**Kick-off: inspection crawler for large sewers**

Sewer contractors inspect large pipes with cameras that sit too low and stand still on the first step of silt. We will build a tethered, wheeled camera crawler for these pipes, with its own lights and a camera whose height can be changed from the console. Volume is 120 a year. It is a premium product: reliability comes before cost.

**Use**
- Pipes of 900 to 1,100 mm bore, with the lens on the pipe's axis in each. The picture stays level as the height changes, and the height holds with the power off.
- The camera rotates without end and looks at least 120 degrees to either side.
- At least 1,200 lm in all.
- At least 12 m/min, and 150 N of pull on the tether on the level.
- It goes down hanging level through an 800 mm round access opening. Passing a 600 mm one would be welcome.
- No more than 40 kg, for two people to lift.
- IP68, in up to 4 m of water, among grit and sewage.

**What it must fit**
- Our console and reel: 120 V DC through 300 m of eight-core tether, 14 ohm there and back. The crawler may draw 160 W.
- The same tether hauls a dead crawler back. Its working pull is 2 kN, and it breaks at 4.5 kN.

**Service and range**
- A workshop must be able to change the camera in ten minutes.
- We want to use the sealed drive unit in smaller pipes later, so whatever suits only large pipes must come off it.

**Making it**
We are a machining company. At this volume there is no money for casting dies, and two fitters assemble everything with hand tools.

## Design

**How high the lens must stand**

In a round pipe the tyres ride up the curve. With a track of 394 mm and tyre shoulders of 21 mm radius, the lens must stand 397 mm above the wheels' contact plane in a 900 mm pipe, and 509 mm in an 1,100 mm one. The camera therefore needs at least 112 mm of powered travel.

The other load cases are 150 N of forward pull, 2 kN of backward haul, and the whole crawler on one wheel: 33 kg × 9.81 = 324 N.

**A small drive unit on long legs**

The drive unit has to serve smaller pipes later, so it stays compact: a hull 268 mm long with three axles a side, 93 mm apart. I want 240 mm pneumatic tyres to climb silt and joints. They cannot go straight onto the end axles, which are only 186 mm apart, so the tyres would overlap. Vertical legs fail for the same reason. Legs leaning outward at 30 degrees give a wheelbase of 335 mm, leave 95 mm between the tyres and lift the drive unit's axles to 249 mm.

A motor in each wheel would avoid the gears, but it needs four sealed motors and four cables in the dirt. A chain in each leg needs a tensioner inside a sealed case. I choose four spur gears of module 1.5 in a closed leg: 28, 34, 34 and 35 teeth.

The legs bolt to two side beams, and a base plate joins the beams under the hull. Each leg is centred on a 34 mm pilot round the end axle. The axle's hexagon has about 0.2 mm of play in its socket, so it only drives. A dowel in a slot sets the leg's angle without fighting the pilot. The middle axles carry small wheels that touch nothing on this carriage.

**Torque, and the point where the nose lifts**

One 50 W gearmotor a side gives 5.5 N m at 50 rpm. A 2:1 bevel pair turns the rear axle, five gears of 31 teeth link the side's axles, and the legs reduce by 35/28. That makes 5.5 × 2 × 1.25 × 0.9 − 0.4 = 12 N m for a side's two wheels, at 20 rpm or 15 m/min.

The tether pulls 246 mm above the floor. With the centre of gravity midway between the wheels, 324 × 168 / 246 = 221 N would lift the front. With the lift's weight aft I estimate 200 N. While both sides run forward, the drive board therefore limits each to 10.3 N m, or 2 × 10.3 / 0.12 = 172 N.

Turning keeps the full torque. It gives 100 N a side on a 394 mm track, 39 N m, against a scrub of 324 N × 0.168 m = 54 N m times the friction. That is enough up to a friction of 0.72.

With the whole crawler on one wheel, the 15 mm wheel shaft sees 324 × 72.5 / 331 = 71 MPa at its outer bearing.

**Raising the camera and holding it there**

A telescopic mast would drag grit through its seals. A swinging arm's own seals only turn. The arm is 222 mm between pivots and swings from 4.7 to 66 degrees. Two guide links of the same length keep the camera level.

A spur drive would need a brake to hold the height. A single-start worm with a lead angle of 4.1 degrees locks itself, at the price of efficiency: 1.2 × 30 × 0.42 = 15 N m. Even if the lift's estimated 2.7 kg and a 2.5 kg payload all hung at the far pivot, they would need 5.2 × 9.81 × 0.222 = 11.3 N m. Two 80 N gas struts help; their rods do slide in the dirt, but the motor can lift without them.

**Endless one way, coiled the other**

Rotation runs through an eight-way slip ring, whose rotor reaches into a hollow spindle. The motor gives 0.25 × 45/17 × 0.9 = 0.6 N m, of which the spindle's seal takes about 0.1. Pan needs only 120 degrees each way and gets 135, so a second slip ring would be waste: a flat cable winds round a hollow trunnion like a clock spring. Pan torque is 0.41 N m.

The head's own LEDs give 400 lm. A twin lamp on the carrier adds 1,100 lm and rises with the camera.

**Keeping 4 m of water out**

The hull is one gas-filled room, and the lift with the camera is another, both at 0.5 bar. Four metres of water is 0.4 bar, so a leak blows outward. The legs are packed with grease, behind two-lipped seals rated for 1 bar either way. Covers close on 1.5 mm O-rings in milled grooves.

**Hauling back a dead crawler**

The tether plugs into a socket, which is screwed into a knuckle that swings into line with the pull. Its trunnions run in bronze bushes: 1,000 N / (14 × 6.7 mm) = 11 MPa. Four M5 screws hold its blocks to the hull. The tether's cores leave through the hollow trunnions. Hauling turns the motors into generators, so a 10 ohm resistor on the hull's floor takes 27² / 10 = 73 W.

**Machined, not cast**

At 120 a year the housings are milled or turned from 6061-T6 aluminium, so walls are as thick as threads and grooves need, and pockets have cutter radii. Hubs, bearing caps and link pins are turned from 316 stainless. The axles and the legs' shafts are 420 stainless, with the seal tracks induction-hardened and ground. Spur gears in the drive are hobbed from quenched and tempered 42CrMo4. Rails and guide links are laser-cut. The small middle tyre is the one part that we have moulded.

Motors, bevel gears, worm set, bearings, seals, tyres, struts, converter, slip ring and zoom module are bought.

**Wires through the pivots**

A converter in the hull makes 24 V. The lift's harness leaves by a plug in the rear wall and enters the hollow base pivot. It passes the arm and the hollow top pin, and ends at spring contacts behind the camera. Inside the hull, a clip on a post holds four leads clear of the open bevel gears.

**Building and repairing it**

The nose block goes on first, since its screws are inside the hull. Axles and side covers come next, then the bracket with both motors, which slides into mesh. Board, tether swivel and lid follow. The base plate and beams come next. Each leg slides onto its pilot before it is bolted. Lift, lamp, camera and wheels go on last. Each wheel comes off with one M6 screw. The camera is held by one M4 screw and has no lead to unplug.

**Check against the brief**

- *Lens on the axis, 900 to 1,100 mm:* met. The lens stands 345 to 530 mm above the contact plane, which suits 811 to 1,139 mm.
- *Level picture:* met by the equal links.
- *Height held:* the worm locks itself at rest; to be tested under jolts.
- *View:* met, endless and 135 degrees each way.
- *Light:* 1,500 lm by rating; to be tested.
- *Speed:* met, 15 m/min.
- *Pull:* 172 N by torque, but even 150 N needs a friction of 150 / 324 = 0.46, which slime may not give. To be tested. If it falls short, the crawler needs ballast: at 40 kg, 0.39 is enough.
- *800 mm opening:* the level crawler needs about 720 mm, so it passes. Whether it hangs level from the rails' eyes is to be tested.
- *600 mm opening:* missed; hanging level, it needs the same 720 mm. Would the buyer let it through on end? It is 462 mm wide and 425 mm high, and as only the narrow lamp stands so high, it fits a circle of about 540 mm. But it needs another eye and room to right it below.
- *Mass:* 33 kg estimated, against 40; to be weighed.
- *IP68 at 4 m:* to be tested.
- *160 W:* met. Driving ahead with the lift moving and all lights on takes (2 × 1.8 A + 0.7 A) × 24 V + 13 W = 116 W, plus about 5 W for the cameras and the locating sonde, and 2 × 1.5 W for the pan and rotate motors. The converter is specified as at least 85% efficient, so the crawler draws 124 / 0.85 = 146 W. With the lift moving in a turn, a limit of 3 A on each drive motor would take 174 W even before the cameras and the losses. The drive board therefore limits each to 1.8 × 12 / 10.3 = 2.1 A, which keeps the 12 N m but no reserve above it, and the lift waits while the crawler turns or backs. Then 2 × 2.1 A × 24 V + 13 W + 5 W + 3 W make 122 W, for which the crawler draws 122 / 0.85 = 144 W.
- *2 kN haul:* to be tested.
- *Camera change:* to be timed. It opens the lift's gas room, so it must be done in the dry and the room refilled. The 0.5 bar pushes on the camera's 48 mm spigot with 90 N, so the camera jumps out once its M4 screw is gone. The plug on top of the carrier opens the same room, so it must come out first, and "TOP PLUG OUT FIRST" is engraved beside the M4 screw.
- *Console and tether:* the supply is met. 146 W draws 1.47 A, so 120 − 1.47 × 14 = 99 V arrive, and the converter takes 43 to 160 V. Whether the console speaks CAN is to be asked of the buyer.
- *Drive unit separable:* met. Two M8 screws free each leg, four M6 the base plate and six M5 the lift's rails; the axle seals stay in the hull's covers.
- *Silt:* the legs clear the floor by 85 mm; the step that it climbs is to be tested.
- *Hand tools, no casting dies:* no die is needed, only a rubber mould for the middle tyre. Whether a hand press does for the press fits is to be tried.
- *Cost:* not costed.

Weak spots that stay open: the legs are unsprung, so on a broken floor only the tyres give. The legs have no gas to show a leak, so their grease must be checked for water at each service. The drive has no brake and relies on gearhead friction and shorted motors. Without supply the bridges can't short them, so I must ask the buyer for the steepest sewer and work out whether friction alone holds there; if not, the motors need brakes.

**An eye that waits for the buyer**

The eye for lowering the crawler on end isn't in the model that follows. It waits for the buyer's answer on the 600 mm opening, and doesn't hold up the release.

design.py (build123d, millimetres) builds the pieces and their assembly, and ends with product, the parts list, where each made piece names the folder of its shop programs. Part 1 of 4:

FILE: design.py
"""Tethered sewer crawler: tractor, large-pipe carriage, powered lift, pan-and-rotate camera and twin lamp.

The camera looks along -y, and +x is the robot's left. Pieces that lie about a wheel's or an axle's axis
are built about z, which is then their distance from the robot's middle plane.
"""
import math
from contextlib import contextmanager
from functools import cache

from build123d import *


# Threads, fits and seals
PITCH = {2: 0.4, 2.5: 0.45, 3: 0.5, 4: 0.7, 5: 0.8, 6: 1, 7: 1, 8: 1.25, 10: 1, 12: 1, 16: 1.5}
CLEAR = {2: 2.4, 2.5: 2.9, 3: 3.4, 4: 4.5, 5: 5.5, 6: 6.6, 8: 9}  # ISO 273 medium
CAP_HEAD = {2: 3.8, 2.5: 4.5, 3: 5.5, 4: 7, 5: 8.5, 6: 10, 8: 13}  # ISO 4762
SUNK_HEAD = 2.24  # ISO 10642: head over thread diameter
PRESS, RUN, SPIGOT_PLAY, BOND = 0.03, 0.04, 0.04, 0.04  # on the diameter
JOURNAL, TIGHT, EASY = 0.01, 0.01, 0.01  # one ring of each bearing is tight (k5, N7), and the other slides (H7, g6)
END_FLOAT = 0.2  # of a shaft with its two bearings
CUP_IN_STEEL, CUP_IN_ALUMINIUM = 0.02, 0.03  # the bore for a needle bearing's drawn cup is this much under size (N6, R6)
SEAL_PRESS = 0.08  # the PTFE seal's rim is this much over size
SEAL_W, SEAL_LAND = 7, 0.05  # a shaft is this much thinner under its seal, so that the bearing passes without a mark
TRACK_HRC = 54  # under the drive's lip seals each shaft is hardened by induction, and plunge-ground to DIN 3760
LEAD_IN = 0.4
CORD, GROOVE_W, GROOVE_DEEP, GROOVE_OFF = 1.5, 2.1, 1.15, 2.1  # face seals; the groove's middle from its pocket
BEARINGS = {  # bore, outside, width, inner ring's outside
    "6700": (10, 15, 3, 11.6), "7000": (10, 26, 8, 15.1), "6801": (12, 21, 5, 14.9),
    "6001": (12, 28, 8, 17.1), "6002": (15, 32, 9, 20.4), "6803": (17, 26, 5, 19.9)}
THIN_GROOVE_W, THIN_GROOVE_DEEP = 1.5, 0.8  # for a 1 mm cord
SOCKET_GAP = 4  # from a gear motor's face to the shaft that it drives
BOARD_T = 1.6

# Tractor; heights are from its axles
MODULE = 1.5
AXLE_TEETH, BEVEL_PINION_TEETH, BEVEL_WHEEL_TEETH, BEVEL_FACE = 31, 15, 30, 8
AXLE_PITCH = 2 * MODULE * AXLE_TEETH
AXLES = (-AXLE_PITCH, 0, AXLE_PITCH)
IDLERS = (-AXLE_PITCH / 2, AXLE_PITCH / 2)
HULL_X, HULL_Y, HULL_BOTTOM, HULL_TOP = 48, 134, -32, 40
BAY_X, REAR_BAY_X, BAY_Y, BAY_R, BAY_FLOOR = 33, 31, 124, 9, -18
TRAIN_FLOOR, TRAIN_R, TRAIN_GEAR_X, TRAIN_GEAR_W = 39.5, 25.7, 40.5, 7
AXLE_BEARINGS, AXLE_SEAL_X, AXLE_BOSS_X = (35, HULL_X), 54.5, 62
AXLE_PILOT_D, AXLE_PILOT_X, COUPLING_PLAY = 34, 66, 0.15  # the pilot centres a leg; the hexagon only drives it
AXLE_HEX, GEAR_HEX, LARGE_HEX = 10, 13, 17  # across flats
COUPLING_X, AXLE_END, BEVEL_BACK_X = 63, 71.5, 32
COVER_FIELD, COVER_RIM = 52.5, 54
SCALLOPS = [k * AXLE_PITCH / 4 for k in (-3, -1, 1, 3)]
COVER_SCREWS = [(y, z) for y in (-121, *SCALLOPS, 121) for z in (-25, 25)]
LID_X, LID_TOP, LID_DECK, LID_DECK_Y = 47, 45, 48, -84
LID_PAD = HULL_TOP - 3
LID_SCREWS = [(x, y) for x in (-42.5, 42.5) for y in (5 - HULL_Y, *SCALLOPS, HULL_Y - 5)]  # outside the rails: the lid comes off with the lift on it
LID_CAP_Y, LID_CAP_TOP, HULL_PORT_Y = -56, 50, -104
LID_CAP_SCREWS = [(-17.5, 0), (17.5, 0)]
SONDE_X, SONDE_SCREW_Y, SONDE_STUD_Y, SONDE_END, SONDE_EAR, SONDE_STUD = -21, 26, 72, 82, 3, 10.5
PORT_W, PORT_T = 30, 2
PORT_SCREWS = [(x, y) for x in (-11, 11) for y in (-11, 11)]
MOTOR_X, MOTOR_Y, MOTOR_L, MOTOR_PCD, MOTOR_SHAFT_L = 16.5, 36, 107, 26, 15
PINION_BACK, PINION_COLLAR, THRUST_WASHER_T = 26, 1.5, 1.5  # the first from the cones' apex
BRACKET_END = AXLE_PITCH - PINION_BACK - PINION_COLLAR - THRUST_WASHER_T
BRACKET_SCREWS, BRACKET_SCREW_Z, MOTOR_SCREW_SEAT, PINION_BEARINGS = (40.5, 50, 59.5), 13.5, 20, (4.5, 17.5)
GAP_PAD_Y, GAP_PAD_T, GAP_PAD_SQUEEZED = 50, 1, 0.8  # under the motors' bridges
DRIVE_BOARD_Y, DRIVE_BOARD_Z, DRIVE_BOARD_W, DRIVE_BOARD_L = -8, 22, 62, 144
DRIVE_BOARD_HOLES = [(s * x, y) for x, y in ((18, -68), (26, 48), (26, 68)) for s in (-1, 1)]
DRIVE_PLUGS = {"supply": (-4, -59), "sonde": (-17, 14), "left": (25, 32), "right": (-25, 32), "tether": (-2, 26), "rear camera": (12, 26), "harness": (-13, 27), "brake": (8.5, -67)}
BRICK_Y, BRICK_HOLES = -100, [(-23.6, -13.1), (23.6, 13.1)]  # quarter brick
BRICK_PLUGS, BRICK_PLUG_TOP = {"in": (4, -12), "out": (-10, 6)}, 24
EARTH_Y = 100
LEAD_POST_X, LEAD_POST_Y = 5.5, 94  # a clip on this post holds the leads from the rear wall clear of the bevel gears
CLIP_D, CLIP_W, CLIP_T, CLIP_OFFSET = 6, 8, 1, 7  # the last from its screw to its loop
RESISTOR_Y, RESISTOR_SEAT, RESISTOR_END = -55, BAY_FLOOR - 1.5, -15.5  # the brake resistor's screw, and its end from there; the hull takes its heat
FLOOR_THREADS = [  # x, y, thread, depth
    (0, EARTH_Y, 3, 7), (LEAD_POST_X, LEAD_POST_Y, 3, 7), (0, RESISTOR_Y, 3, 8), *[(0, y, 5, 9.8) for y in BRACKET_SCREWS],
    *[(x, DRIVE_BOARD_Y + y, 3, 7) for x, y in DRIVE_BOARD_HOLES[:2]], *[(x, BRICK_Y + y, 3, 8) for x, y in BRICK_HOLES]]
BASE_SCREWS = [(x, y) for x in (-22, 22) for y in (-40, 40)]
NOSE_X, NOSE_T, NOSE_BOTTOM, NOSE_TOP, NOSE_R, NOSE_PORT_Z = 38.5, 23, -12, 68, 28, 14
NOSE_SCREWS = [(x, z) for x in (-18, 18) for z in (-2, 30)]
VALVE_X, VALVE_Y, VALVE_SEAT = 9, -HULL_Y - 11, NOSE_TOP - 4
SWIVEL_Y, SWIVEL_Z, SWIVEL_ANGLE, SWIVEL_HIGH = HULL_Y + 18, -3, 50, 55
KNUCKLE_X, KNUCKLE_R, KNUCKLE_FLAT, KNUCKLE_FACE, KNUCKLE_END = 11, 17.5, 11, 13, 21
SWIVEL_IN, SWIVEL_GLAND, SWIVEL_LAND = KNUCKLE_X + 1.1, 18.1, 13.65  # each trunnion runs in a bronze bush
SWIVEL_PIN_D, SWIVEL_PIN_L, SWIVEL_PIN_X, SWIVEL_PIN_R, SWIVEL_PIN_ANGLE = 4, 12, 8.3, 14.3, 208  # the swivel's stop
SWIVEL_LOW = SWIVEL_PIN_ANGLE - 360 + math.degrees(math.asin((KNUCKLE_FLAT + SWIVEL_PIN_D / 2) / SWIVEL_PIN_R))
SWIVEL_WAY_X, SWIVEL_OUT, SWIVEL_FOOT, SWIVEL_SCREWS = 25, 34, 6, (-16, 16)
TETHER_WAY = [(285, 343, 0), (540, 231, -33), (705, 65, -55), (790, 3.3, 0)]  # above the floor, and the slope there
REAR_PORT_X, REAR_PORT_Z = 19, 26  # the lift's socket and the rear camera
LIFT_PLUG_KNEE, LIFT_PLUG_TAIL, LIFT_PLUG_LEAN = 17, 14, 25
MIDDLE_R, MIDDLE_SEAT, MIDDLE_IN, MIDDLE_OUT, MIDDLE_LUGS = 37, 40, 55, 72, 24

# Carriage
LEG_ANGLE = 30  # from the vertical
LEG_TEETH = (28, 34, 34, 35)
LEG_STATIONS = [MODULE / 2 * sum(a + b for a, b in zip(LEG_TEETH[:k], LEG_TEETH[1:])) for k in range(4)]
LEG_L = LEG_STATIONS[-1]
LEG_IN, LEG_FLOOR, LEG_SEAM, LEG_OUT, LEG_CHAMFER = 100, 106.5, 119, 125, 2.5
LEG_TOE_EDGE, LEG_HEEL_EDGE, LEG_TOP, LEG_HEEL, LEG_TOE, LEG_BOTTOM = 45, -43, 40, -1, -126, -164
LEG_POCKET_R, LEG_GEAR_X, LEG_GEAR_W = 28.5, 108, 10
LEG_COVER_SCREWS = [(u, 41) for u in (-15, 36, 122, 160)] + [(u, -39) for u in (-12, 36, 122, 158)]
LEG_JACK = (58, 39)  # a screw in this thread lifts the cover off its pins
LEG_BOLTS, LEG_DOWEL, LEG_PLUG = [(72, -35), (100, -35)], (86, -35), (33, 14)
INPUT_BEARINGS, INPUT_SEAL_X, INPUT_PCD, INPUT_SPIGOT = (75, 99), AXLE_PILOT_X + 0.5, 35, 29
WHEEL_BEARINGS, WHEEL_SEAL_X, HUB_SPIGOT = (97, 120), 131, 38
HUB_NOSE_D, HUB_NOSE_X = 31, 134  # the rim's skirt runs over this, and keeps grit off the seal
HUB_PCD, CAP_SCREW_X, HUB_SCREW_X = 45, 95.5, 127.5
HUB_THREAD, CAP_RING_X, HUB_RING_X = 4.3, 102, 123
BEAM_IN, BEAM_TOP, BEAM_END, BEAM_ARCH, BEAM_WEB_X, BEAM_UNDER = 52, 201, 150, 165, 89, 180
BEAM_FIELD_Y, BEAM_RECESS = 40, (51, 184)
BASE_X, BASE_Y, BASE_T = 71, 72, 10
BASE_BOLTS = [(62, -60), (62, 60)]
LOCK_PIN_X = 86
TYRE_R, TYRE_W, TYRE_X, TREAD_BLOCKS = 120, 68, 197, 48
BEAD_D, FLANGE_D, RIM_IN, RIM_SPLIT, RIM_FLOOR, RIM_OUT, RIM_FLANGE = 115, 129, 170, 198, 203, 224, 3
RIM_HEX_X, RIM_PCD, VALVE_R = 178, 101, 38
AXLE_Z = TYRE_R + LEG_L * math.cos(math.radians(LEG_ANGLE))

# Lift
PIVOT_Y, PIVOT_Z, GUIDE_Y, GUIDE_Z = 142, 327, 85, 313
LINK_L, LIFT_ANGLE, LIFT_HIGH = 222, 32, 66
RAIL_X, PLATE_T, RAIL_BOTTOM, RAIL_TOP = 35.5, 3, 295, 317
RAIL_NOSE_SCREW, RAIL_LUG_SCREWS = (-146, 297), [(-45, 302), (100.5, 308.5)]
HOOK_EYE, HOOK_EYE_D = (-10, 307), 8  # well above the folded crawler's centre of gravity, so that it hangs level
LINK_X, LINK_W, LINK_KNEE, LINK_TIE = 32.2, 16, (33, 25), (20, 15)
STRUT_FOOT, STRUT_HEAD, STRUT_X, STRUT_SLEEVE_L = (115, 324), (92, 44), 28.75, 9
ARM_X, ARM_UNDER, ARM_TOP, ARM_SEAM, ARM_END, ARM_TIP_UP, ARM_NOSE_X, ARM_NOSE_R = 22, 14.5, 54, 28, 194, 27, 18.9, 11
ARM_TIP = math.sqrt(LINK_L**2 - ARM_TIP_UP**2)
ARM_ANGLE = LIFT_ANGLE - math.degrees(math.asin(ARM_TIP_UP / LINK_L))
ARM_BAY_X, ARM_BAY_START, ARM_BAY_STEP, ARM_BAY_END = 14.5, 38, 140, 187
ARM_NODE_S, ARM_NODE_FLOOR = 162, 46
ARM_COVER_T, ARM_LIP = 3, 3  # the lip lies behind the cover, and widens the face that the gear case seals on
BLEND_X, BLEND_END, BLEND_DROP = 15, 66, 10
LUG_S, LUG_X, LUG_DROP, LUG_EYE, LUG_R, LUG_SCREWS = 181, 10, 9, 10.5, 8, (-4, 4)
ARM_COVER_SCREWS = [(x, s) for x in (-19.4, 19.4) for s in range(ARM_SEAM + ARM_LIP + 3, ARM_END, 31)]
CASE_R, CASE_BOSS_X, CASE_CAP_X, CASE_CAP_D, CASE_CAP_PRESS = 28, 34.3, -16, 51, 0.08
CASE_SCREWS, CASE_SCREW_SEAT = [(x, t) for x in (-18.2, 18.2) for t in (28.5, 45)], 9
WORM_MODULE, WORM_D, WORM_TEETH, WORM_WHEEL_W, WORM_HALF = 1.5, 21, 30, 14, 12
WORM_UP = (WORM_D + WORM_MODULE * WORM_TEETH) / 2
WORM_HELIX = math.degrees(math.atan(WORM_MODULE / WORM_D))
WORM_WHEEL_D, WORM_HUBS, WORM_PIN_S = 49, (-15.5, 23), 17.5
LIFT_MOTOR_PCD, LIFT_MOTOR_L, LIFT_MOTOR_SHAFT_L, LIFT_MOTOR_SCREW_S = 22, 92, 12, 34.2
PIVOT_FLATS, PIVOT_CLOCK = 11, 42 - ARM_ANGLE  # a tooth of the wheel faces the worm
PIVOT_RINGS, TOP_PIN_RING, TOP_PIN_SEAT = (-22, 30), 22.5, 12
HARNESS_D, HARNESS_WAY, HARNESS_X, HARNESS_UP = 2.6, 5.9, -11.5, 19.6  # each way passes a 4-way JST SH plug

# Carrier and lamp, from the lift's top pivot
CARRIER_X, CARRIER_FRONT, CARRIER_REAR, CARRIER_BOTTOM, CARRIER_TOP, CARRIER_CHAMFER = 31, -80, 22, -28, 30, 2.5
LIFT_LOW = math.degrees(math.asin((AXLE_Z + NOSE_TOP - CARRIER_BOTTOM - PIVOT_Z) / LINK_L))  # the carrier lies on the nose block
SHOULDER_X, SHOULDER_FRONT, SHOULDER_TOP = 28, -30, 34
CHEEK_IN, CHEEK_OUT, CHEEK_COVER_FRONT, CHEEK_COVER_TOP = 20, 26, -46, 24
CHEEK_SCREWS = [(-41.5, 19.5), (-41.5, -23.5), (17.5, 19.5), (10, -15.5)]
SOCKET_D, SOCKET_END, CARRIER_PORT_Y, CAMERA_LOCK_Y = 48, -21, -55, -74.5
NOSE_ROOM, MOTOR_WELL_END = -11.8, -13.5  # the two faces of the wall between the arm's nose and the rotate motor
SOCKET_MOUTH_D, SOCKET_STEP, CAMERA_KEY_Y, CAMERA_KEY_R = 50, -71, -77.5, 26.8  # the camera's O-ring passes the lock screw's hole untouched
WARNING, WARNING_FOOT, WARNING_DEEP, WARNING_LINE = "TOP PLUG OUT FIRST", -63, 0.3, 0.5  # beside the camera's lock screw: the plug lets the gas out
LETTERS = {  # strokes from (u, v) to (u, v), on a grid 2 wide and 4 high
    "F": "0004 0424 0212", "G": "0004 0424 0020 2022 1222", "I": "1014", "L": "0004 0020", "O": "0004 0424 2024 0020", "P": "0004 0424 2224 0222",
    "R": "0004 0424 2224 0222 1220", "S": "0424 0204 0222 2022 0020", "T": "0424 1014", "U": "0004 0020 2024"}
LAMP_FOOT_Y, LAMP_FOOT_D, LAMP_BOLT_Y, LAMP_DOWEL_Y, LAMP_WIRE, LAMP_WAY = -3, 48, -1, 11, (5.5, -21), 5.5
LAMP_X, LAMP_FRONT, LAMP_SEAM, LAMP_FLOOR, LAMP_REAR, LAMP_BOTTOM, LAMP_TOP, LAMP_CROWN = 42, -32, -27, -9, 21, 38, 76, 80
LAMP_Z, LAMP_EYE_X, LAMP_HOLD = (LAMP_BOTTOM + LAMP_TOP) / 2, 20.5, 1
LAMP_SCREWS, LAMP_BOARD_HOLES = [(0, -14.3), (0, 14.3)], [(-LAMP_EYE_X, 0), (LAMP_EYE_X, 0)]
NECK_D, NECK_FRONT, BASE_REAR, MOTOR_PLATE_REAR, FORK_Y = 54, -93, -64.5, -61, -94
PLATE_D, PLATE_SEAT, ROTATE_MOTOR_FACE = 42, 66.5, 64  # the motor plate's rim centres it in the camera base, H7/f7
ROTATE_MODULE, ROTATE_TEETH, ROTATE_PINION_TEETH, ROTATE_GEARS, ROTATE_GEAR_W = 0.5, 45, 17, 67, 4
ROTATE_OFFSET = ROTATE_MODULE * (ROTATE_TEETH + ROTATE_PINION_TEETH) / 2 + 0.05  # opened, so that the fits' play leaves backlash
ROTATE_BEARINGS, PLATE_PCD = (71.5, 82), 35
SPINDLE_D, SPINDLE_SEAL_D, SPINDLE_SEAL_W, SPINDLE_TAIL = 36, 42, 4, 64
RETAINER_T, RETAINER_SCREWS = 1.5, (46.5, 4, 45)
SEAL_FRONT = -NECK_FRONT - RETAINER_T
SLIP_RING_D, SLIP_RING_ENDS, SLIP_RING_EAR, SLIP_RING_SCREW_X, ROTOR_END, DRIVER_W = 12.5, (48, 63.5), 1.5, 11.5, 70, 3
SMALL_MOTOR_L, SMALL_GEARHEAD_L, SMALL_MOTOR_WALL, SMALL_MOTOR_SCREWS = 50, 30, 2.5, [(0, -6), (0, 6)]  # four stages and a clutch, motor, encoder
NODE_W, NODE_H, NODE_HOLE_X, NODE_Z, NODE_GAP = 38, 22, 15.5, 4, 25
NODE_PLUGS = {"in": (9, -7.5), "out": (-9, -7.5), "motor": (8, 7.5)}
CONTACTS = [(2.54 * (k - 1.5), y) for y in (-1.27, 1.27) for k in range(4)]
CONTACT_HOLES, CONTACT_PLUGS = [(-20.5, -5.5), (20.5, -5.5)], {"in": (-12, 2), "lamp": (LAMP_WIRE[0], 13.5)}

# Camera fork, forward from its back; head, forward from the pan axis
FORK_H, FORK_BACK_T, FORK_TAPER, PAN_F, FORK_TIP_R, SWING_R = 29, 7, 48, 93, 23, 54
FORK_IN, FORK_X, FORK_OUT, FORK_PAD, FORK_CROWN = 24.5, 32, 39, 1.5, 4
PAN_MODULE, PAN_TEETH, PAN_GEAR_X, PAN_GEAR_W, PAN_RANGE = 0.8, (38, 52, 20), FORK_X + 0.5, 4, 135
PAN_STATIONS = [PAN_F - PAN_MODULE / 2 * sum(a + b for a, b in zip(PAN_TEETH[:k], PAN_TEETH[1:])) for k in range(3)]
PAN_MOTOR_X, PAN_STOP_R, SPINDLE_PCD = FORK_X - SMALL_MOTOR_WALL, 10.5, 25
PAN_SEAL_X, PAN_BEARING_X, TRUNNION_SEAT, TRUNNION_SLOT = FORK_IN + 1, FORK_X - 3, 18.5, 3.2
PAN_COLLAR_X = FORK_X + 0.15  # the head floats 0.3 between its bearings, so no screw or press loads their balls
RIBBON_W, RIBBON_T, RIBBON_WAY, RIBBON_GRIP_F, RIBBON_GRIPS = 4, 0.5, (-30, 13.5), 73, (-2.7, 2.7)  # the head's lead
COIL_DRUM_D, COIL_D, COIL_TURNS = 12, 29, 3.25  # it winds like a clock spring about the pan axis: tight at 4.7 turns, against the cover at 2.1
TENON_L, TENON_W, TENON_X, PAN_SCREW_X = 8.6, 7.6, 22, 33  # the pan gear's end in the head
FORK_COVER_SCREWS = [(13, 14), (42, 25), (42, -25), (81, 20.5), (81, -20.5)]
FORK_BACK_SCREWS = [(x, z) for x in (-26, 26) for z in (-22, 22)]
FORK_VALVE, FORK_BUTTON = (30, -19), (36, 6)
HEAD_X, HEAD_D, HEAD_CROWN_D, HEAD_CROWN_F, HEAD_SEAM, HEAD_FACE, HEAD_RING = 24, 62, 72, -20, 29, 44, 46
HEAD_RECESS = [(-20, -8, 3), (-22, -19.5, 3), (0, -31, 28), (22, -19.5, 3), (20, -8, 3)]
HEAD_FLUTES, HEAD_FLUTE_D, HEAD_FLUTE_ENDS = (-10, 0, 10), 6, (-14, 21)
BEZEL_SCREWS = [(x, z) for x in (-20.5, 20.5) for z in (-18.5, 18.5)]
HEAD_LEDS = [(x, z) for x in (-9.5, 9.5) for z in (-20.5, 20.5)]
ZOOM_D, ZOOM_FLAT, ZOOM_SOCKET, ZOOM_SCREWS = 32, -10.5, (12, 18), [(0, -13.5), (0, 13.5)]
HEAD_PLUG, HEAD_BOARD_SCREWS = (-13.5, 0), [(0, -21), (0, 21)]

LEFT, RIGHT, REAR, FRONT, UP, DOWN = (1, 0, 0), (-1, 0, 0), (0, 1, 0), (0, -1, 0), (0, 0, 1), (0, 0, -1)


# Features that many pieces share
def at(x, y, z, way=UP, across=None):
    """A place whose z axis points along way."""
    return Plane((x, y, z), across or (REAR if abs(way[0]) == 1 else LEFT), way).location


def polar(r, angle):
    return r * math.cos(math.radians(angle)), r * math.sin(math.radians(angle))


def ring_of(pcd, count, start=0):
    return [polar(pcd / 2, start + 360 * k / count) for k in range(count)]


def outline(*corners):
    """A face through corners (u, v) or (u, v, radius)."""
    with BuildSketch() as shape:
        Polygon(*[c[:2] for c in corners], align=None)
        for u, v, radius in (c for c in corners if len(c) == 3):
            fillet(shape.vertices().sort_by_distance((u, v, 0))[0], radius)
    return shape.sketch


def rounded(u0, u1, v0, v1, radius=0):
    return outline(*[(*c, radius) if radius else c for c in ((u0, v0), (u1, v0), (u1, v1), (u0, v1))])


def oblong(u, v, length, width, angle=0):
    with BuildSketch() as shape:
        with Locations((u, v)):
            SlotOverall(length, width, rotation=angle)
    return shape.sketch


def discs(circles, blend=0):
    """Circles (u, v, radius) run together, their waists blended."""
    with BuildSketch() as shape:
        for u, v, radius in circles:
            with Locations((u, v)):
                Circle(radius)
        if blend:
            on_two = lambda p: sum(abs(math.hypot(p.X - u, p.Y - v) - r) < 1e-4 for u, v, r in circles) > 1
            fillet(shape.vertices().filter_by(on_two), blend)
    return shape.sketch


def grown(shape, amount):
    """An outline of lines and arcs, moved outward."""
    edges = [e for e in shape.face().outer_wire().offset_2d(amount).edges() if e.length > 0.001]
    with BuildSketch() as larger:
        make_face([e if e.geom_type in (GeomType.LINE, GeomType.CIRCLE) else Edge.make_three_point_arc(e @ 0, e @ 0.5, e @ 1) for e in edges])
    return larger.sketch


def slab(shape, axis, start, end, mode=Mode.ADD):
    """Extrudes a sketch between two stations of an axis; its coordinates are the other two, in their order."""
    plane, sense = {"x": (Plane.YZ, 1), "y": (Plane.XZ, -1), "z": (Plane.XY, 1)}[axis]
    extrude(plane.offset(sense * start) * shape, end - start, dir=plane.z_dir * sense, mode=mode)


def pocket(shape, axis, start, end):
    slab(shape, axis, start, end, Mode.SUBTRACT)


def seal_groove(opening):
    return grown(opening, GROOVE_OFF + GROOVE_W / 2) - grown(opening, GROOVE_OFF - GROOVE_W / 2)


def end_edges(part, axis, end):
    """The outer edges of the first (0) or last (-1) face along an axis."""
    return part.faces().filter_by(axis).sort_by(axis)[end].outer_wire().edges()


@cache
def turned(*rows):
    """A solid about z through rows (diameter, z) or (diameter, z, chamfer)."""
    corners, points = [Vector(row[0] / 2, row[1]) for row in rows], []
    for k, (row, here) in enumerate(zip(rows, corners)):
        beside = (corners[k - 1], corners[(k + 1) % len(rows)])
        points += [here + (p - here).normalized() * row[2] for p in beside] if len(row) == 3 else [here]
    with BuildPart() as body:
        with BuildSketch(Plane.XZ):
            Polygon(*points, align=None)
        revolve(axis=Axis.Z)
    return body.part


def bore(places, *rows):
    """Cuts a hole of rows (diameter, depth) down from each place."""
    tool = turned((0, -rows[0][1]), *[(d, -depth) for d, depth in rows], (0, -rows[-1][1]))
    with Locations(*places):
        add(tool, mode=Mode.SUBTRACT)


def drilled(places, d, depth):
    bore(places, (d, 0), (d, depth))


def tapped(places, m, depth):
    """A blind thread, with its core hole two pitches deeper."""
    bore(places, (m, 0), (m, depth), (m - PITCH[m], depth), (m - PITCH[m], depth + 2 * PITCH[m]))


def countersunk(places, m, depth):
    bore(places, (SUNK_HEAD * m, 0), (CLEAR[m], (SUNK_HEAD * m - CLEAR[m]) / 2), (CLEAR[m], depth))


def counterbored(places, m, head, depth):
    bore(places, (CAP_HEAD[m] + 0.5, 0), (CAP_HEAD[m] + 0.5, head), (CLEAR[m], head), (CLEAR[m], depth))


def seat(places, d, depth, lead=LEAD_IN):
    """An H7 bore with a lead-in."""
    bore(places, (d + 2 * lead, 0), (d, lead), (d, depth))


def reamed(places, d, depth):
    """A pin's blind H7 hole, drilled deeper than the reamer goes."""
    bore(places, (d, 0), (d, depth), (d - 0.2, depth), (d - 0.2, depth + 1))


def ring_groove(d, z):
    """The groove of a 1 mm O-ring on a shaft or spigot."""
    pocket(discs([(0, 0, d)]) - discs([(0, 0, d / 2 - THIN_GROOVE_DEEP)]), "z", z - THIN_GROOVE_W / 2, z + THIN_GROOVE_W / 2)


def backlash(module):
    return 0.08 * module


def flank(module, teeth):
    """Radius and half angle of a 20 degree involute tooth at its foot, middle and tip."""
    pitch = module * teeth / 2
    base, involute = pitch * math.cos(math.radians(20)), lambda a: math.tan(a) - a
    foot, tip = max(base, pitch - 1.25 * module), pitch + module
    half = (math.pi * module / 2 - backlash(module)) / (2 * pitch) + involute(math.radians(20))
    return [(r, math.degrees(half - involute(math.acos(base / r)))) for r in (foot, 0.6 * foot + 0.4 * tip, tip)]


@cache
def spur(module, teeth):
    """A gear's outline, with a tooth on +x."""
    root, side = module * (teeth / 2 - 1.25), flank(module, teeth)
    (foot, wide), (tip, narrow) = side[0], side[-1]
    tooth = [Edge.make_line(polar(tip, -narrow), polar(tip, narrow)), Edge.make_line(polar(root, wide), polar(root, 360 / teeth - wide))]
    for hand in (-1, 1):
        tooth.append(Edge.make_three_point_arc(*[polar(r, hand * a) for r, a in side]))
        if foot > root + 1e-6:
            tooth.append(Edge.make_line(polar(root, hand * wide), polar(foot, hand * wide)))
    with BuildSketch() as shape:
        make_face([Rot(0, 0, 360 * k / teeth) * edge for k in range(teeth) for edge in tooth])
    return shape.sketch


def hexagon(across_flats):
    with BuildSketch() as shape:
        RegularPolygon(across_flats / 2, 6, major_radius=False)
    return shape.sketch


def hexagon_flats(across_flats, start, end):
    pocket(discs([(0, 0, across_flats)]) - hexagon(across_flats), "z", start, end)


def d_shape(d, over_flat):
    return discs([(0, 0, d / 2)]) - rounded(over_flat - d / 2, d, -d, d)


def hexagon_gear(teeth, width, across_flats):
    with BuildPart() as gear:
        slab(spur(MODULE, teeth) - hexagon(across_flats), "z", 0, width)
        lead = 0.1 * across_flats
        bore([at(0, 0, width), at(0, 0, 0, DOWN)], (across_flats + 2 * lead, 0), (across_flats - 0.2, lead + 0.1))
    return gear.part


def d_socket(d, over_flat, mouth, floor):
    """A blind socket for a motor's shaft, with room for the broach's chips."""
    way = UP if mouth > floor else DOWN
    drilled([at((over_flat - d) / 2, 0, mouth, way)], over_flat - 0.1, abs(mouth - floor) + 3)
    pocket(d_shape(d + BOND, over_flat + BOND), "z", mouth, floor)


def idler_gear(teeth, start, width, floor, roof):
    """Its hub's faces run between the floor and the roof of its case."""
    with BuildPart() as gear:
        slab(spur(MODULE, teeth), "z", start, start + width)
        slab(discs([(0, 0, 9)]), "z", floor + END_FLOAT, roof - END_FLOAT)
        seat([at(0, 0, roof - END_FLOAT)], 12 - CUP_IN_STEEL, roof - floor)  # drawn cup needle bearing 8 x 12
    return gear.part


def mirrored(part):
    with BuildPart() as other:
        add(part.mirror(Plane.YZ))
    return other.part


# Tractor
def bay_opening():
    return rounded(-BAY_X, BAY_X, -BAY_Y, BAY_Y, BAY_R)


@cache
def train_opening():
    return discs([(y, 0, TRAIN_R) for y in sorted(AXLES + IDLERS)], blend=8)


def nose_opening():
    """Takes in the nose's screws, whose heads are inside the hull."""
    (x, low), (_, high) = NOSE_SCREWS[2:]
    return rounded(-x - 3, x + 3, low - 3, high + 3, 3)


def swivel_opening():
    return discs([(0, 0, 4.65)])


def port_opening():
    return discs([(0, 0, 6.15)])


def make_hull():
    with BuildPart() as hull:
        slab(rounded(-HULL_X, HULL_X, -HULL_Y, HULL_Y), "z", HULL_BOTTOM, HULL_TOP)
        pocket(rounded(-BAY_X, BAY_X, -BAY_Y, BRACKET_END + 12, BAY_R) + rounded(-REAR_BAY_X, REAR_BAY_X, 0, BAY_Y, BAY_R), "z", BAY_FLOOR, HULL_TOP)
        slab(rounded(-6, 6, BRACKET_END, EARTH_Y - 10), "z", BAY_FLOOR, BAY_FLOOR + 3)  # sets the pinions' depth of mesh
        pocket(rounded(-12, 12, RESISTOR_Y - 25, RESISTOR_Y + 10, 8.5), "z", RESISTOR_SEAT, BAY_FLOOR)  # the brake resistor's seat
        pocket(seal_groove(bay_opening()), "z", HULL_TOP - GROOVE_DEEP, HULL_TOP)
        for s, way in ((1, LEFT), (-1, RIGHT)):
            well = sorted((s * 9, s * REAR_BAY_X))  # under the bevel wheel
            pocket(rounded(*well, AXLE_PITCH - 22, AXLE_PITCH + 22, 8.5), "z", -25, BAY_FLOOR)
            pocket(train_opening(), "x", s * TRAIN_FLOOR, s * HULL_X)
            pocket(seal_groove(train_opening()), "x", s * (HULL_X - GROOVE_DEEP), s * HULL_X)
            axles = [at(s * TRAIN_FLOOR, y, 0, way) for y in AXLES]
            seat(axles[:2], 21 + EASY, TRAIN_FLOOR - AXLE_BEARINGS[0])  # bearing 6801
            drilled(axles[:2], 18, TRAIN_FLOOR - BAY_X)
            seat(axles[2:], 28 + EASY, TRAIN_FLOOR - BEVEL_BACK_X)  # bearing 6001
            drilled(axles[2:], 24, TRAIN_FLOOR - REAR_BAY_X)
            seat([at(s * TRAIN_FLOOR, y, 0, way) for y in IDLERS], 8, 5.3)
            tapped([at(s * HULL_X, y, z, way) for y, z in COVER_SCREWS], 3, 6.5)
        tapped([at(x, y, HULL_TOP) for x, y in LID_SCREWS], 3, 6)
        for x, y, m, depth in FLOOR_THREADS:
            tapped([at(x, y, BAY_FLOOR)], m, depth)
        tapped([at(x, y, HULL_BOTTOM, DOWN) for x, y in BASE_SCREWS], 6, 10)
        drilled([at(x, -HULL_Y, z, FRONT) for x, z in NOSE_SCREWS], CLEAR[5], HULL_Y - BAY_Y)
        drilled([at(0, -HULL_Y, NOSE_PORT_Z, FRONT)], 10.5, HULL_Y - BAY_Y)  # gas way
        drilled([at(s * SWIVEL_WAY_X, HULL_Y, SWIVEL_Z, REAR) for s in (-1, 1)], 8.5, 16)  # tether cores
        tapped([at(s * SWIVEL_WAY_X, HULL_Y, SWIVEL_Z + z, REAR) for s in (-1, 1) for z in SWIVEL_SCREWS], 5, 7.2)
        drilled([at(s * REAR_PORT_X, HULL_Y, REAR_PORT_Z, REAR) for s in (-1, 1)], 8, 12)
    return hull.part


def make_side_cover():
    pilot = AXLE_PILOT_D - SPIGOT_PLAY
    with BuildPart() as cover:
        slab(rounded(-HULL_Y, HULL_Y, HULL_BOTTOM, HULL_TOP), "z", HULL_X, COVER_RIM)
        chamfer(end_edges(cover, Axis.Z, -1).sort_by(Axis.Y)[-1], 4)
        pocket(rounded(5 - HULL_Y, HULL_Y - 5, HULL_BOTTOM - 10, HULL_TOP - 6, 7), "z", COVER_FIELD, COVER_RIM)
        for y, d in zip(AXLES, (46, 30, 46)):
            with Locations((y, 0)):
                add(turned((0, HULL_X), (d, HULL_X), (d, AXLE_BOSS_X, 1.5), (0, AXLE_BOSS_X)))
        with Locations(*[(y, 0) for y in AXLES[::2]]):
            add(turned((0, HULL_X), (pilot, HULL_X), (pilot, AXLE_PILOT_X, 0.6), (0, AXLE_PILOT_X)))
        seat([at(y, 0, HULL_X, DOWN) for y in AXLES], 21 + EASY, 5 + END_FLOAT)  # bearing 6801
        for y, top in zip(AXLES, (AXLE_PILOT_X, AXLE_BOSS_X, AXLE_PILOT_X)):
            seat([at(y, 0, top)], 22, top - AXLE_SEAL_X)  # shaft seal 12 x 22 x 7
        drilled([at(y, 0, AXLE_BOSS_X) for y in AXLES], 18, AXLE_BOSS_X - HULL_X)
        seat([at(y, 0, HULL_X, DOWN) for y in IDLERS], 8, 3.1)
        countersunk([at(y, z, COVER_FIELD) for y, z in COVER_SCREWS], 3, COVER_FIELD - HULL_X)
    return cover.part


def make_lid():
    with BuildPart() as lid:
        slab(rounded(-LID_X, LID_X, -HULL_Y, HULL_Y, 4), "z", HULL_TOP, LID_TOP)
        slab(rounded(0.5 - RAIL_X, RAIL_X - 0.5, -HULL_Y, LID_DECK_Y), "z", LID_TOP, LID_DECK)
        for s, way in ((1, LEFT), (-1, RIGHT)):
            for y, z in RAIL_LUG_SCREWS:
                slab(rounded(*sorted((s * 25.5, s * RAIL_X)), y - 6.5, y + 6.5, 2), "z", LID_TOP, round(z - AXLE_Z) + 5)
                drilled([at(s * RAIL_X, y, z - AXLE_Z, way)], 5, 10)
        countersunk([at(x, y, LID_TOP) for x, y in LID_SCREWS], 3, LID_TOP - HULL_TOP)
        slab(rounded(-22, 22, HULL_PORT_Y - 16, LID_CAP_Y + 18, 4) + discs([(SONDE_X, SONDE_SCREW_Y, 4)]), "z", LID_PAD, HULL_TOP)  # keeps the threads blind
        drilled([at(0, HULL_PORT_Y, LID_DECK)], 12, LID_DECK - LID_PAD)
        pocket(Pos(0, HULL_PORT_Y) * seal_groove(port_opening()), "z", LID_DECK - GROOVE_DEEP, LID_DECK)
        tapped([at(x, HULL_PORT_Y + y, LID_DECK) for x, y in PORT_SCREWS], 2.5, 5)
        seat([at(0, LID_CAP_Y, LID_TOP)], 28, LID_TOP - LID_PAD)
        tapped([at(x, LID_CAP_Y + y, LID_TOP) for x, y in LID_CAP_SCREWS] + [at(SONDE_X, SONDE_SCREW_Y, LID_TOP)], 3, 5.8)
        drilled([at(SONDE_X, SONDE_STUD_Y, LID_TOP)], 8.2, LID_TOP - HULL_TOP)
    return lid.part


def make_lid_cap():
    spigot, end = 28 - SPIGOT_PLAY, HULL_TOP + 0.5
    with BuildPart() as cap:  # over the drive board's fuse and programming pads
        add(turned((0, LID_CAP_TOP), (45, LID_CAP_TOP, 1), (45, LID_TOP), (spigot, LID_TOP), (spigot, LID_TOP - 1.4), (26.4, LID_TOP - 1.4),
                   (26.4, LID_TOP - 2.9), (spigot, LID_TOP - 2.9), (spigot, end, LEAD_IN), (22, end), (22, LID_CAP_TOP - 3), (0, LID_CAP_TOP - 3)))
        drilled([at(0, 0, LID_CAP_TOP)], 3.5, 0.8)
        countersunk([at(x, y, LID_CAP_TOP) for x, y in LID_CAP_SCREWS], 3, LID_CAP_TOP - LID_TOP)
    return cap.part


def make_port_plate():
    with BuildPart() as plate:
        slab(rounded(-PORT_W / 2, PORT_W / 2, -PORT_W / 2, PORT_W / 2, 4), "z", 0, PORT_T)
        drilled([at(0, 0, PORT_T)], 21, PORT_T)
        drilled([at(x, y, PORT_T) for x, y in PORT_SCREWS], CLEAR[2.5], PORT_T)
    return plate.part


def make_port_plug():
    with BuildPart() as plug:  # M12 x 1; its head seats on metal, over the O-ring's groove
        add(turned((0, -5.8), (12, -5.8, 0.7), (12, -1.6), (10.4, -1.6), (10.4, 0), (20, 0), (20, 4.5, 0.8), (0, 4.5)))
        pocket(rounded(-6, 6, -1.6, 1.6, 1.55), "z", 2.7, 4.5)  # coin slot
    return plug.part


def make_nose_block():
    front = -HULL_Y - NOSE_T
    shape = lambda inset, top: outline((inset - NOSE_X, NOSE_BOTTOM + inset, NOSE_R - inset), (NOSE_X - inset, NOSE_BOTTOM + inset, NOSE_R - inset),
                                       (NOSE_X - inset, top), (inset - NOSE_X, top))
    with BuildPart() as nose:
        slab(shape(0, NOSE_TOP), "y", front, -HULL_Y)
        chamfer(end_edges(nose, Axis.Y, 0).sort_by(Axis.Z)[:-1], 2.5)
        pocket(shape(7, NOSE_TOP), "y", front, front + 1.5)
        for s, way in ((1, LEFT), (-1, RIGHT)):
            pocket(rounded(front - 1, 1 - HULL_Y, 21, NOSE_TOP + 1), "x", s * RAIL_X, s * NOSE_X)  # the rail lies flush
            tapped([at(s * RAIL_X, RAIL_NOSE_SCREW[0], RAIL_NOSE_SCREW[1] - AXLE_Z, way)], 5, 9)
        pocket(discs([(0, NOSE_PORT_Z, 16)]), "y", -HULL_Y - 16, -HULL_Y)  # gas chamber
        pocket(seal_groove(nose_opening()), "y", -HULL_Y - GROOVE_DEEP, -HULL_Y)
        tapped([at(x, -HULL_Y, z, REAR) for x, z in NOSE_SCREWS], 5, 11.5)
        drilled([at(s * VALVE_X, VALVE_Y, NOSE_TOP) for s in (-1, 1)], 15, NOSE_TOP - VALVE_SEAT)  # the valves lie below the carrier's seat
        valves = [at(s * VALVE_X, VALVE_Y, VALVE_SEAT) for s in (-1, 1)]
        tapped(valves, 8, 10)
        drilled(valves, 4.5, VALVE_SEAT - NOSE_PORT_Z)
    return nose.part


def knuckle_blank():
    d = 14 - RUN
    half = [(2 * KNUCKLE_R, KNUCKLE_X, 0.5), (d, KNUCKLE_X), (d, SWIVEL_GLAND), (SWIVEL_LAND, SWIVEL_GLAND + 0.3), (SWIVEL_LAND, KNUCKLE_END, 0.6), (7, KNUCKLE_END, LEAD_IN)]
    return turned(*half, *[(row[0], -row[1], *row[2:]) for row in reversed(half)])


def make_tether_knuckle():
    ledge, wall = polar(SWIVEL_PIN_R, SWIVEL_PIN_ANGLE - SWIVEL_HIGH)[1] + SWIVEL_PIN_D / 2, -10.3
    with BuildPart() as knuckle:  # swings into line with the tether's pull; the cores leave by its trunnions
        add(knuckle_blank())
        pocket(discs([(0, 0, 2 * KNUCKLE_R)]) - rounded(-KNUCKLE_R - 1, KNUCKLE_FACE, -KNUCKLE_FLAT, KNUCKLE_FLAT), "z", -KNUCKLE_X, KNUCKLE_X)
        for s in (-1, 1):  # the stop pins run in these rebates
            pocket(outline((-20, ledge), (-20, -13), (-2, -13), (wall, -5), (wall, ledge, 2.2)), "z", s * (SWIVEL_PIN_X - 0.3), s * KNUCKLE_X)
        tapped([at(KNUCKLE_FACE, 0, 0, LEFT)], 16, 10.5)
    return knuckle.part


def make_swivel_block():
    base, mouth = HULL_Y - SWIVEL_Y, [at(SWIVEL_IN, 0, 0, RIGHT)]
    with BuildPart() as block:
        slab(rounded(base, base + SWIVEL_FOOT, -21, 21) + rounded(base, 0, -11, 11) + discs([(0, 0, 11)]), "x", SWIVEL_IN, SWIVEL_OUT)
        seat(mouth, 16, SWIVEL_GLAND + GROOVE_W - SWIVEL_IN)  # bush 14 x 16, whose end closes the O-ring's gland
        drilled(mouth, 14, SWIVEL_OUT - 3.5 - SWIVEL_IN)
        pins = [at(SWIVEL_IN, *polar(SWIVEL_PIN_R, s * SWIVEL_PIN_ANGLE), RIGHT) for s in (-1, 1)]  # on either side the lower one takes the stop pin
        reamed(pins, SWIVEL_PIN_D, SWIVEL_PIN_X + SWIVEL_PIN_L - SWIVEL_IN)
        drilled([at(SWIVEL_WAY_X, base, 0, FRONT)], 7, -base)
        pocket(Pos(SWIVEL_WAY_X, 0) * seal_groove(swivel_opening()), "y", base, base + GROOVE_DEEP)
        drilled([at(SWIVEL_WAY_X, base, z, FRONT) for z in SWIVEL_SCREWS], CLEAR[5], SWIVEL_FOOT)
    return block.part


def make_motor_bracket():
    length, top = BRACKET_END - MOTOR_Y, DRIVE_BOARD_Z - GAP_PAD_SQUEEZED
    posts = [(x, DRIVE_BOARD_Y + y) for x, y in DRIVE_BOARD_HOLES[2:]]
    with BuildPart() as bracket:  # a solid block: it bears the pinions, and leads the bridges' heat into the hull
        slab(rounded(0.1 - BAY_X, BAY_X - 0.1, MOTOR_Y, BRACKET_END), "z", BAY_FLOOR, top)
        slab(discs([(*p, 3.5) for p in posts]), "z", top, DRIVE_BOARD_Z)
        for x in (-MOTOR_X, MOTOR_X):
            seat([at(x, BRACKET_END, 0, REAR)], 16 - CUP_IN_ALUMINIUM, length)  # needle bearings HK1210
            seat([at(x, MOTOR_Y, 0, FRONT)], 16, SOCKET_GAP)  # the motor's pilot
            counterbored([at(x + u, BRACKET_END, v, REAR) for u, v in ring_of(MOTOR_PCD, 4, 45)], 3, length - MOTOR_SCREW_SEAT, length)
        pocket(rounded(-4.6, 4.6, MOTOR_Y, BRACKET_END), "z", BRACKET_SCREW_Z, top)
        drilled([at(0, y, top) for y in BRACKET_SCREWS], CLEAR[5], top - BAY_FLOOR)
        tapped([at(*p, DRIVE_BOARD_Z) for p in posts], 3, 5.5)
    return bracket.part


def pinion_shaft_blank(grinding_stock=0):
    back, d, stub = AXLE_PITCH - PINION_BACK - MOTOR_Y, 12 + grinding_stock, 8
    return turned((0, SOCKET_GAP), (d, SOCKET_GAP, 0.6), (d, back - PINION_COLLAR), (18, back - PINION_COLLAR), (18, back), (stub, back), (stub, back + 10, LEAD_IN), (0, back + 10))


def make_pinion_shaft():  # from the motor's face
    back = AXLE_PITCH - PINION_BACK - MOTOR_Y
    with BuildPart() as shaft:
        add(pinion_shaft_blank())
        d_socket(8, 7, SOCKET_GAP, MOTOR_SHAFT_L + 0.5)
        pocket(rounded(3, 8, -8, 8), "z", back, back + 10)
    return shaft.part


def axle_of(inner_end, grinding_stock):
    collar, d = (AXLE_BEARINGS[0] + 5, AXLE_BEARINGS[1]), 12 + JOURNAL + grinding_stock
    with BuildPart() as axle:
        add(turned((0, inner_end), (d, inner_end, 0.8), (d, collar[0]), (15, collar[0], LEAD_IN), (15, collar[1], LEAD_IN),
                   (d, collar[1]), (d, collar[1] + 5), (d - SEAL_LAND, collar[1] + 6), (d - SEAL_LAND, AXLE_END, 0.8), (0, AXLE_END)))
        hexagon_flats(GEAR_HEX + PRESS, *collar)
        hexagon_flats(AXLE_HEX - RUN, COUPLING_X, AXLE_END)
        tapped([at(0, 0, AXLE_END)], 5, 10)
    return axle.part


def make_axle(grinding_stock=0):
    return axle_of(AXLE_BEARINGS[0] - 1, grinding_stock)


def make_drive_axle(grinding_stock=0):
    with BuildPart() as axle:
        add(axle_of(BEVEL_BACK_X - 10, grinding_stock))
        hexagon_flats(AXLE_HEX + PRESS, BEVEL_BACK_X - 10, BEVEL_BACK_X)
    return axle.part


def make_axle_gear():
    return hexagon_gear(AXLE_TEETH, TRAIN_GEAR_W, GEAR_HEX)


def make_axle_idler():
    return idler_gear(AXLE_TEETH, TRAIN_GEAR_X, TRAIN_GEAR_W, TRAIN_FLOOR, HULL_X)


def make_middle_hub():
    with BuildPart() as hub:
        add(turned((0, COUPLING_X), (32, COUPLING_X), (32, MIDDLE_IN), (MIDDLE_SEAT, MIDDLE_IN, 0.8), (MIDDLE_SEAT, MIDDLE_OUT, 1), (0, MIDDLE_OUT)))
        pocket(hexagon(AXLE_HEX), "z", COUPLING_X, MIDDLE_OUT)
    return hub.part


def make_middle_tyre():
    with BuildPart() as tyre:
        add(turned((MIDDLE_SEAT, MIDDLE_IN), (2 * MIDDLE_R, MIDDLE_IN), (2 * MIDDLE_R - 1, MIDDLE_IN + 7), (52, MIDDLE_OUT - 1), (MIDDLE_SEAT, MIDDLE_OUT - 1)))
        with BuildPart(mode=Mode.PRIVATE) as gap:
            slab(outline((MIDDLE_R - 4, MIDDLE_IN), (MIDDLE_R + 2, MIDDLE_IN), (MIDDLE_R + 2, MIDDLE_OUT), (23, MIDDLE_OUT), (MIDDLE_R - 4.5, MIDDLE_IN + 6)), "y", -1.7, 1.7)
        with PolarLocations(0, MIDDLE_LUGS):
            add(gap.part, mode=Mode.SUBTRACT)
    return tyre.part


def make_end_cap():
    with BuildPart() as cap:
        add(turned((0, 0), (19, 0), (19, 4, 2), (0, 4)))
        countersunk([at(0, 0, 4)], 5, 4)
    return cap.part


# Carriage
def on_leg(down, across=0):
    """A point of a leg from the tractor's axle: outward along the robot, and up."""
    sin, cos = polar(1, 90 - LEG_ANGLE)
    return down * sin + across * cos, across * sin - down * cos


def leg_outline():
    sin, cos = polar(1, 90 - LEG_ANGLE)
    on_edge = lambda across, up: ((across - up * sin) / cos, up)
    heel, toe = on_edge(LEG_HEEL_EDGE, LEG_HEEL), on_edge(LEG_TOE_EDGE, LEG_TOE)
    return outline((*on_edge(LEG_TOE_EDGE, LEG_TOP), 4), (heel[0] + LEG_TOP - LEG_HEEL, LEG_TOP, 30), (*heel, 4),
                   (*on_edge(LEG_HEEL_EDGE, LEG_BOTTOM), 4), (toe[0] + LEG_BOTTOM - LEG_TOE, LEG_BOTTOM, 30), (*toe, 4))


def leg_opening():
    with BuildSketch() as shape:
        with Locations(on_leg(LEG_L / 2)):
            SlotCenterToCenter(LEG_L, 2 * LEG_POCKET_R, rotation=LEG_ANGLE - 90)
    return shape.sketch


def input_opening():
    return discs([(0, 0, 18.9)])


def hub_screws():
    return [(on_leg(LEG_L)[0] + u, on_leg(LEG_L)[1] + v) for u, v in ring_of(HUB_PCD, 3, 90)]

@cache
def make_leg():
    with BuildPart() as leg:
        slab(leg_outline(), "z", LEG_IN, LEG_SEAM)
        chamfer(end_edges(leg, Axis.Z, 0), LEG_CHAMFER)
        pocket(leg_opening(), "z", LEG_FLOOR, LEG_SEAM)
        pocket(seal_groove(leg_opening()), "z", LEG_SEAM - GROOVE_DEEP, LEG_SEAM)
        seat([at(0, 0, LEG_IN, DOWN)], INPUT_SPIGOT, INPUT_BEARINGS[1] + 5 - LEG_IN)
        drilled([at(0, 0, LEG_FLOOR)], 23, LEG_FLOOR - LEG_IN)
        countersunk([at(u, v, LEG_FLOOR) for u, v in ring_of(INPUT_PCD, 3, 90)], 3, LEG_FLOOR - LEG_IN)
        seat([at(*on_leg(u), LEG_FLOOR) for u in LEG_STATIONS[1:3]], 8, 4.6)
        seat([at(*on_leg(LEG_L), LEG_IN, DOWN)], HUB_SPIGOT, LEG_FLOOR - LEG_IN)
        tapped([at(u, v, LEG_IN, DOWN) for u, v in hub_screws()], 3, HUB_THREAD)
        pocket(seal_groove(input_opening()), "z", LEG_IN, LEG_IN + GROOVE_DEEP)
        tapped([at(*on_leg(*p), LEG_SEAM) for p in LEG_COVER_SCREWS], 3, 8.5)
        tapped([at(*on_leg(*p), LEG_IN, DOWN) for p in LEG_BOLTS], 8, 11.5)
        seat([at(*on_leg(*LEG_DOWEL), LEG_IN, DOWN)], 8, 8.6)
        drilled([at(*on_leg(*LEG_PLUG), LEG_IN, DOWN)], 5, LEG_FLOOR - LEG_IN)  # for grease, and for the leak test
    return leg.part


def make_mirrored_leg():
    return mirrored(make_leg())


@cache
def make_leg_cover():
    with BuildPart() as cover:
        slab(leg_outline(), "z", LEG_SEAM, LEG_OUT)
        chamfer(end_edges(cover, Axis.Z, -1), LEG_CHAMFER)
        seat([at(*on_leg(u), LEG_SEAM, DOWN) for u in LEG_STATIONS[1:3]], 8, 4.1)
        seat([at(*on_leg(LEG_L), LEG_OUT)], HUB_SPIGOT, LEG_OUT - LEG_SEAM)
        tapped([at(u, v, LEG_OUT) for u, v in hub_screws()], 3, HUB_THREAD)
        counterbored([at(*on_leg(*p), LEG_OUT) for p in LEG_COVER_SCREWS], 3, 3, LEG_OUT - LEG_SEAM)
        drilled([at(*on_leg(*LEG_JACK), LEG_OUT)], 3, LEG_OUT - LEG_SEAM)
    return cover.part


def make_mirrored_leg_cover():
    return mirrored(make_leg_cover())


def make_input_hub():
    start, floor, end, spigot = AXLE_BOSS_X + 0.5, INPUT_BEARINGS[0] - END_FLOAT, INPUT_BEARINGS[1] + 5, INPUT_SPIGOT - SPIGOT_PLAY
    with BuildPart() as hub:  # shaft seal 17 x 30 x 7, bearings 6803
        add(turned((AXLE_PILOT_D, start, LEAD_IN), (46, start, 1), (46, LEG_IN), (spigot, LEG_IN), (spigot, end, LEAD_IN), (26 + EASY, end, LEAD_IN), (26 + EASY, floor),
                   (23, floor), (23, INPUT_SEAL_X + SEAL_W), (30, INPUT_SEAL_X + SEAL_W), (30, INPUT_SEAL_X, LEAD_IN), (AXLE_PILOT_D, INPUT_SEAL_X)))
        ring_groove(46, start + 6)
        tapped([at(u, v, LEG_IN) for u, v in ring_of(INPUT_PCD, 3, 90)], 3, 6.5)
    return hub.part


def make_input_shaft(grinding_stock=0):
    collar, end, d = (INPUT_BEARINGS[0] + 5, INPUT_BEARINGS[1]), LEG_GEAR_X + LEG_GEAR_W, 17 + JOURNAL + grinding_stock
    with BuildPart() as shaft:
        add(turned((0, COUPLING_X + 0.5), (d - SEAL_LAND, COUPLING_X + 0.5, 1), (d - SEAL_LAND, INPUT_BEARINGS[0] - 1), (d, INPUT_BEARINGS[0]), (d, collar[0]),
                   (19.5, collar[0]), (19.5, collar[1]), (d, collar[1]), (d, end, 1.8), (0, end)))
        hexagon_flats(GEAR_HEX + PRESS, LEG_GEAR_X, end)
        bore([at(0, 0, COUPLING_X + 0.5, DOWN)], (12, 0), (AXLE_HEX + 0.2, 0.9), (AXLE_HEX + 0.2, 13))
        pocket(hexagon(AXLE_HEX + COUPLING_PLAY), "z", COUPLING_X, AXLE_END + 1.5)
    return shaft.part


def make_input_gear():
    return hexagon_gear(LEG_TEETH[0], LEG_GEAR_W, GEAR_HEX)


def make_leg_idler():
    return idler_gear(LEG_TEETH[1], LEG_GEAR_X, LEG_GEAR_W, LEG_FLOOR, LEG_SEAM)


def make_wheel_gear():
    return hexagon_gear(LEG_TEETH[3], LEG_GEAR_W, LARGE_HEX)


def make_wheel_shaft(grinding_stock=0):
    start, collar, d = WHEEL_BEARINGS[0] - 1, (WHEEL_BEARINGS[0] + 9, WHEEL_BEARINGS[1]), 15 + JOURNAL + grinding_stock
    flats = RIM_HEX_X - 0.5
    with BuildPart() as shaft:  # the wheel's screw draws the outer rim onto its end face
        add(turned((0, start), (d, start, 0.8), (d, collar[0]), (19, collar[0], LEAD_IN), (19, collar[1], LEAD_IN), (d, collar[1]), (d, collar[1] + 9),
                   (d - SEAL_LAND, collar[1] + 10), (d - SEAL_LAND, flats - 0.4), (14.2, flats), (14.2, RIM_SPLIT, 0.7), (0, RIM_SPLIT)))
        hexagon_flats(LARGE_HEX + PRESS, *collar)
        hexagon_flats(GEAR_HEX - RUN, flats, RIM_SPLIT)
        tapped([at(0, 0, RIM_SPLIT)], 6, 13)
    return shaft.part


def make_bearing_cap():
    face, end, spigot = LEG_IN - 12, WHEEL_BEARINGS[0] + 9, HUB_SPIGOT - SPIGOT_PLAY
    with BuildPart() as cap:  # bearing 6002
        add(turned((0, face), (36, face), (56, face + 5), (56, LEG_IN), (spigot, LEG_IN), (spigot, end, LEAD_IN), (32 + EASY, end, LEAD_IN),
                   (32 + EASY, WHEEL_BEARINGS[0]), (26, WHEEL_BEARINGS[0]), (26, face + 6), (0, face + 6)))
        ring_groove(HUB_SPIGOT, CAP_RING_X)
        counterbored([at(u, v, face, DOWN) for u, v in ring_of(HUB_PCD, 3, 90)], 3, CAP_SCREW_X - face, LEG_IN - face)
    return cap.part


def make_wheel_hub():
    start, flange, end, spigot = WHEEL_BEARINGS[1], LEG_OUT + 6, WHEEL_SEAL_X + 8, HUB_SPIGOT - SPIGOT_PLAY
    with BuildPart() as hub:  # bearing 6002, shaft seal 15 x 26 x 7
        add(turned((32 + EASY, start, LEAD_IN), (spigot, start, LEAD_IN), (spigot, LEG_OUT), (56, LEG_OUT), (56, flange, 1), (36, flange), (36, HUB_NOSE_X), (HUB_NOSE_D, HUB_NOSE_X),
                   (HUB_NOSE_D, end, LEAD_IN), (26, end, LEAD_IN), (26, WHEEL_SEAL_X), (23, WHEEL_SEAL_X), (23, start + 9 + END_FLOAT), (32 + EASY, start + 9 + END_FLOAT)))
        ring_groove(HUB_SPIGOT, HUB_RING_X)
        counterbored([at(u, v, flange) for u, v in ring_of(HUB_PCD, 3, 90)], 3, flange - HUB_SCREW_X, flange - LEG_OUT)
    return hub.part


def make_inner_rim():
    nose, skirt, skirt_d = WHEEL_SEAL_X + 9, HUB_NOSE_X + 0.6, HUB_NOSE_D + 0.6
    with BuildPart() as rim:  # the tyre's bead seat
        add(turned((15, nose, 0.8), (skirt_d, nose), (skirt_d, skirt, LEAD_IN), (36, skirt, LEAD_IN),
                   (36, RIM_IN - 10), (52, RIM_IN - 3), (88, RIM_IN), (FLANGE_D, RIM_IN, 1), (FLANGE_D, RIM_IN + RIM_FLANGE, 1),
                   (BEAD_D, RIM_IN + RIM_FLANGE), (BEAD_D, RIM_SPLIT, 0.8), (24, RIM_SPLIT, LEAD_IN), (24, RIM_SPLIT - 3), (0, RIM_SPLIT - 3), (0, RIM_HEX_X), (15, RIM_HEX_X)))
        pocket(discs([(0, 0, 45)]) - discs([(0, 0, 18)]), "z", RIM_IN + 4, RIM_SPLIT)
        pocket(hexagon(GEAR_HEX), "z", RIM_HEX_X, RIM_SPLIT)
        countersunk([at(u, v, RIM_IN, DOWN) for u, v in ring_of(RIM_PCD, 4, 45)], 4, RIM_SPLIT - RIM_IN)
    return rim.part


def make_outer_rim():
    spigot = 24 - SPIGOT_PLAY
    with BuildPart() as rim:
        add(turned((0, RIM_SPLIT), (17, RIM_SPLIT), (17, RIM_SPLIT - 2.5), (spigot, RIM_SPLIT - 2.5, LEAD_IN), (spigot, RIM_SPLIT), (BEAD_D, RIM_SPLIT, 0.8),
                   (BEAD_D, RIM_OUT - RIM_FLANGE), (FLANGE_D, RIM_OUT - RIM_FLANGE, 1), (FLANGE_D, RIM_OUT, 1), (0, RIM_OUT)))
        revolve(Plane.XZ * outline((0, RIM_FLOOR), (48, RIM_FLOOR, 15), (53, RIM_OUT - 2), (55, RIM_OUT), (0, RIM_OUT)), Axis.Z, mode=Mode.SUBTRACT)
        countersunk([at(0, 0, RIM_FLOOR)], 6, RIM_FLOOR - RIM_SPLIT)
        tapped([at(u, v, RIM_SPLIT, DOWN) for u, v in ring_of(RIM_PCD, 4, 45)], 4, 8.5)
        pocket(rounded(VALVE_R - 6, BEAD_D, -5, 5, 4.5), "z", RIM_SPLIT, RIM_SPLIT + 9)  # the valve's way
    return rim.part


def on_beam(point, end):
    out, up = on_leg(*point)
    return end * (AXLE_PITCH + out), AXLE_Z + up
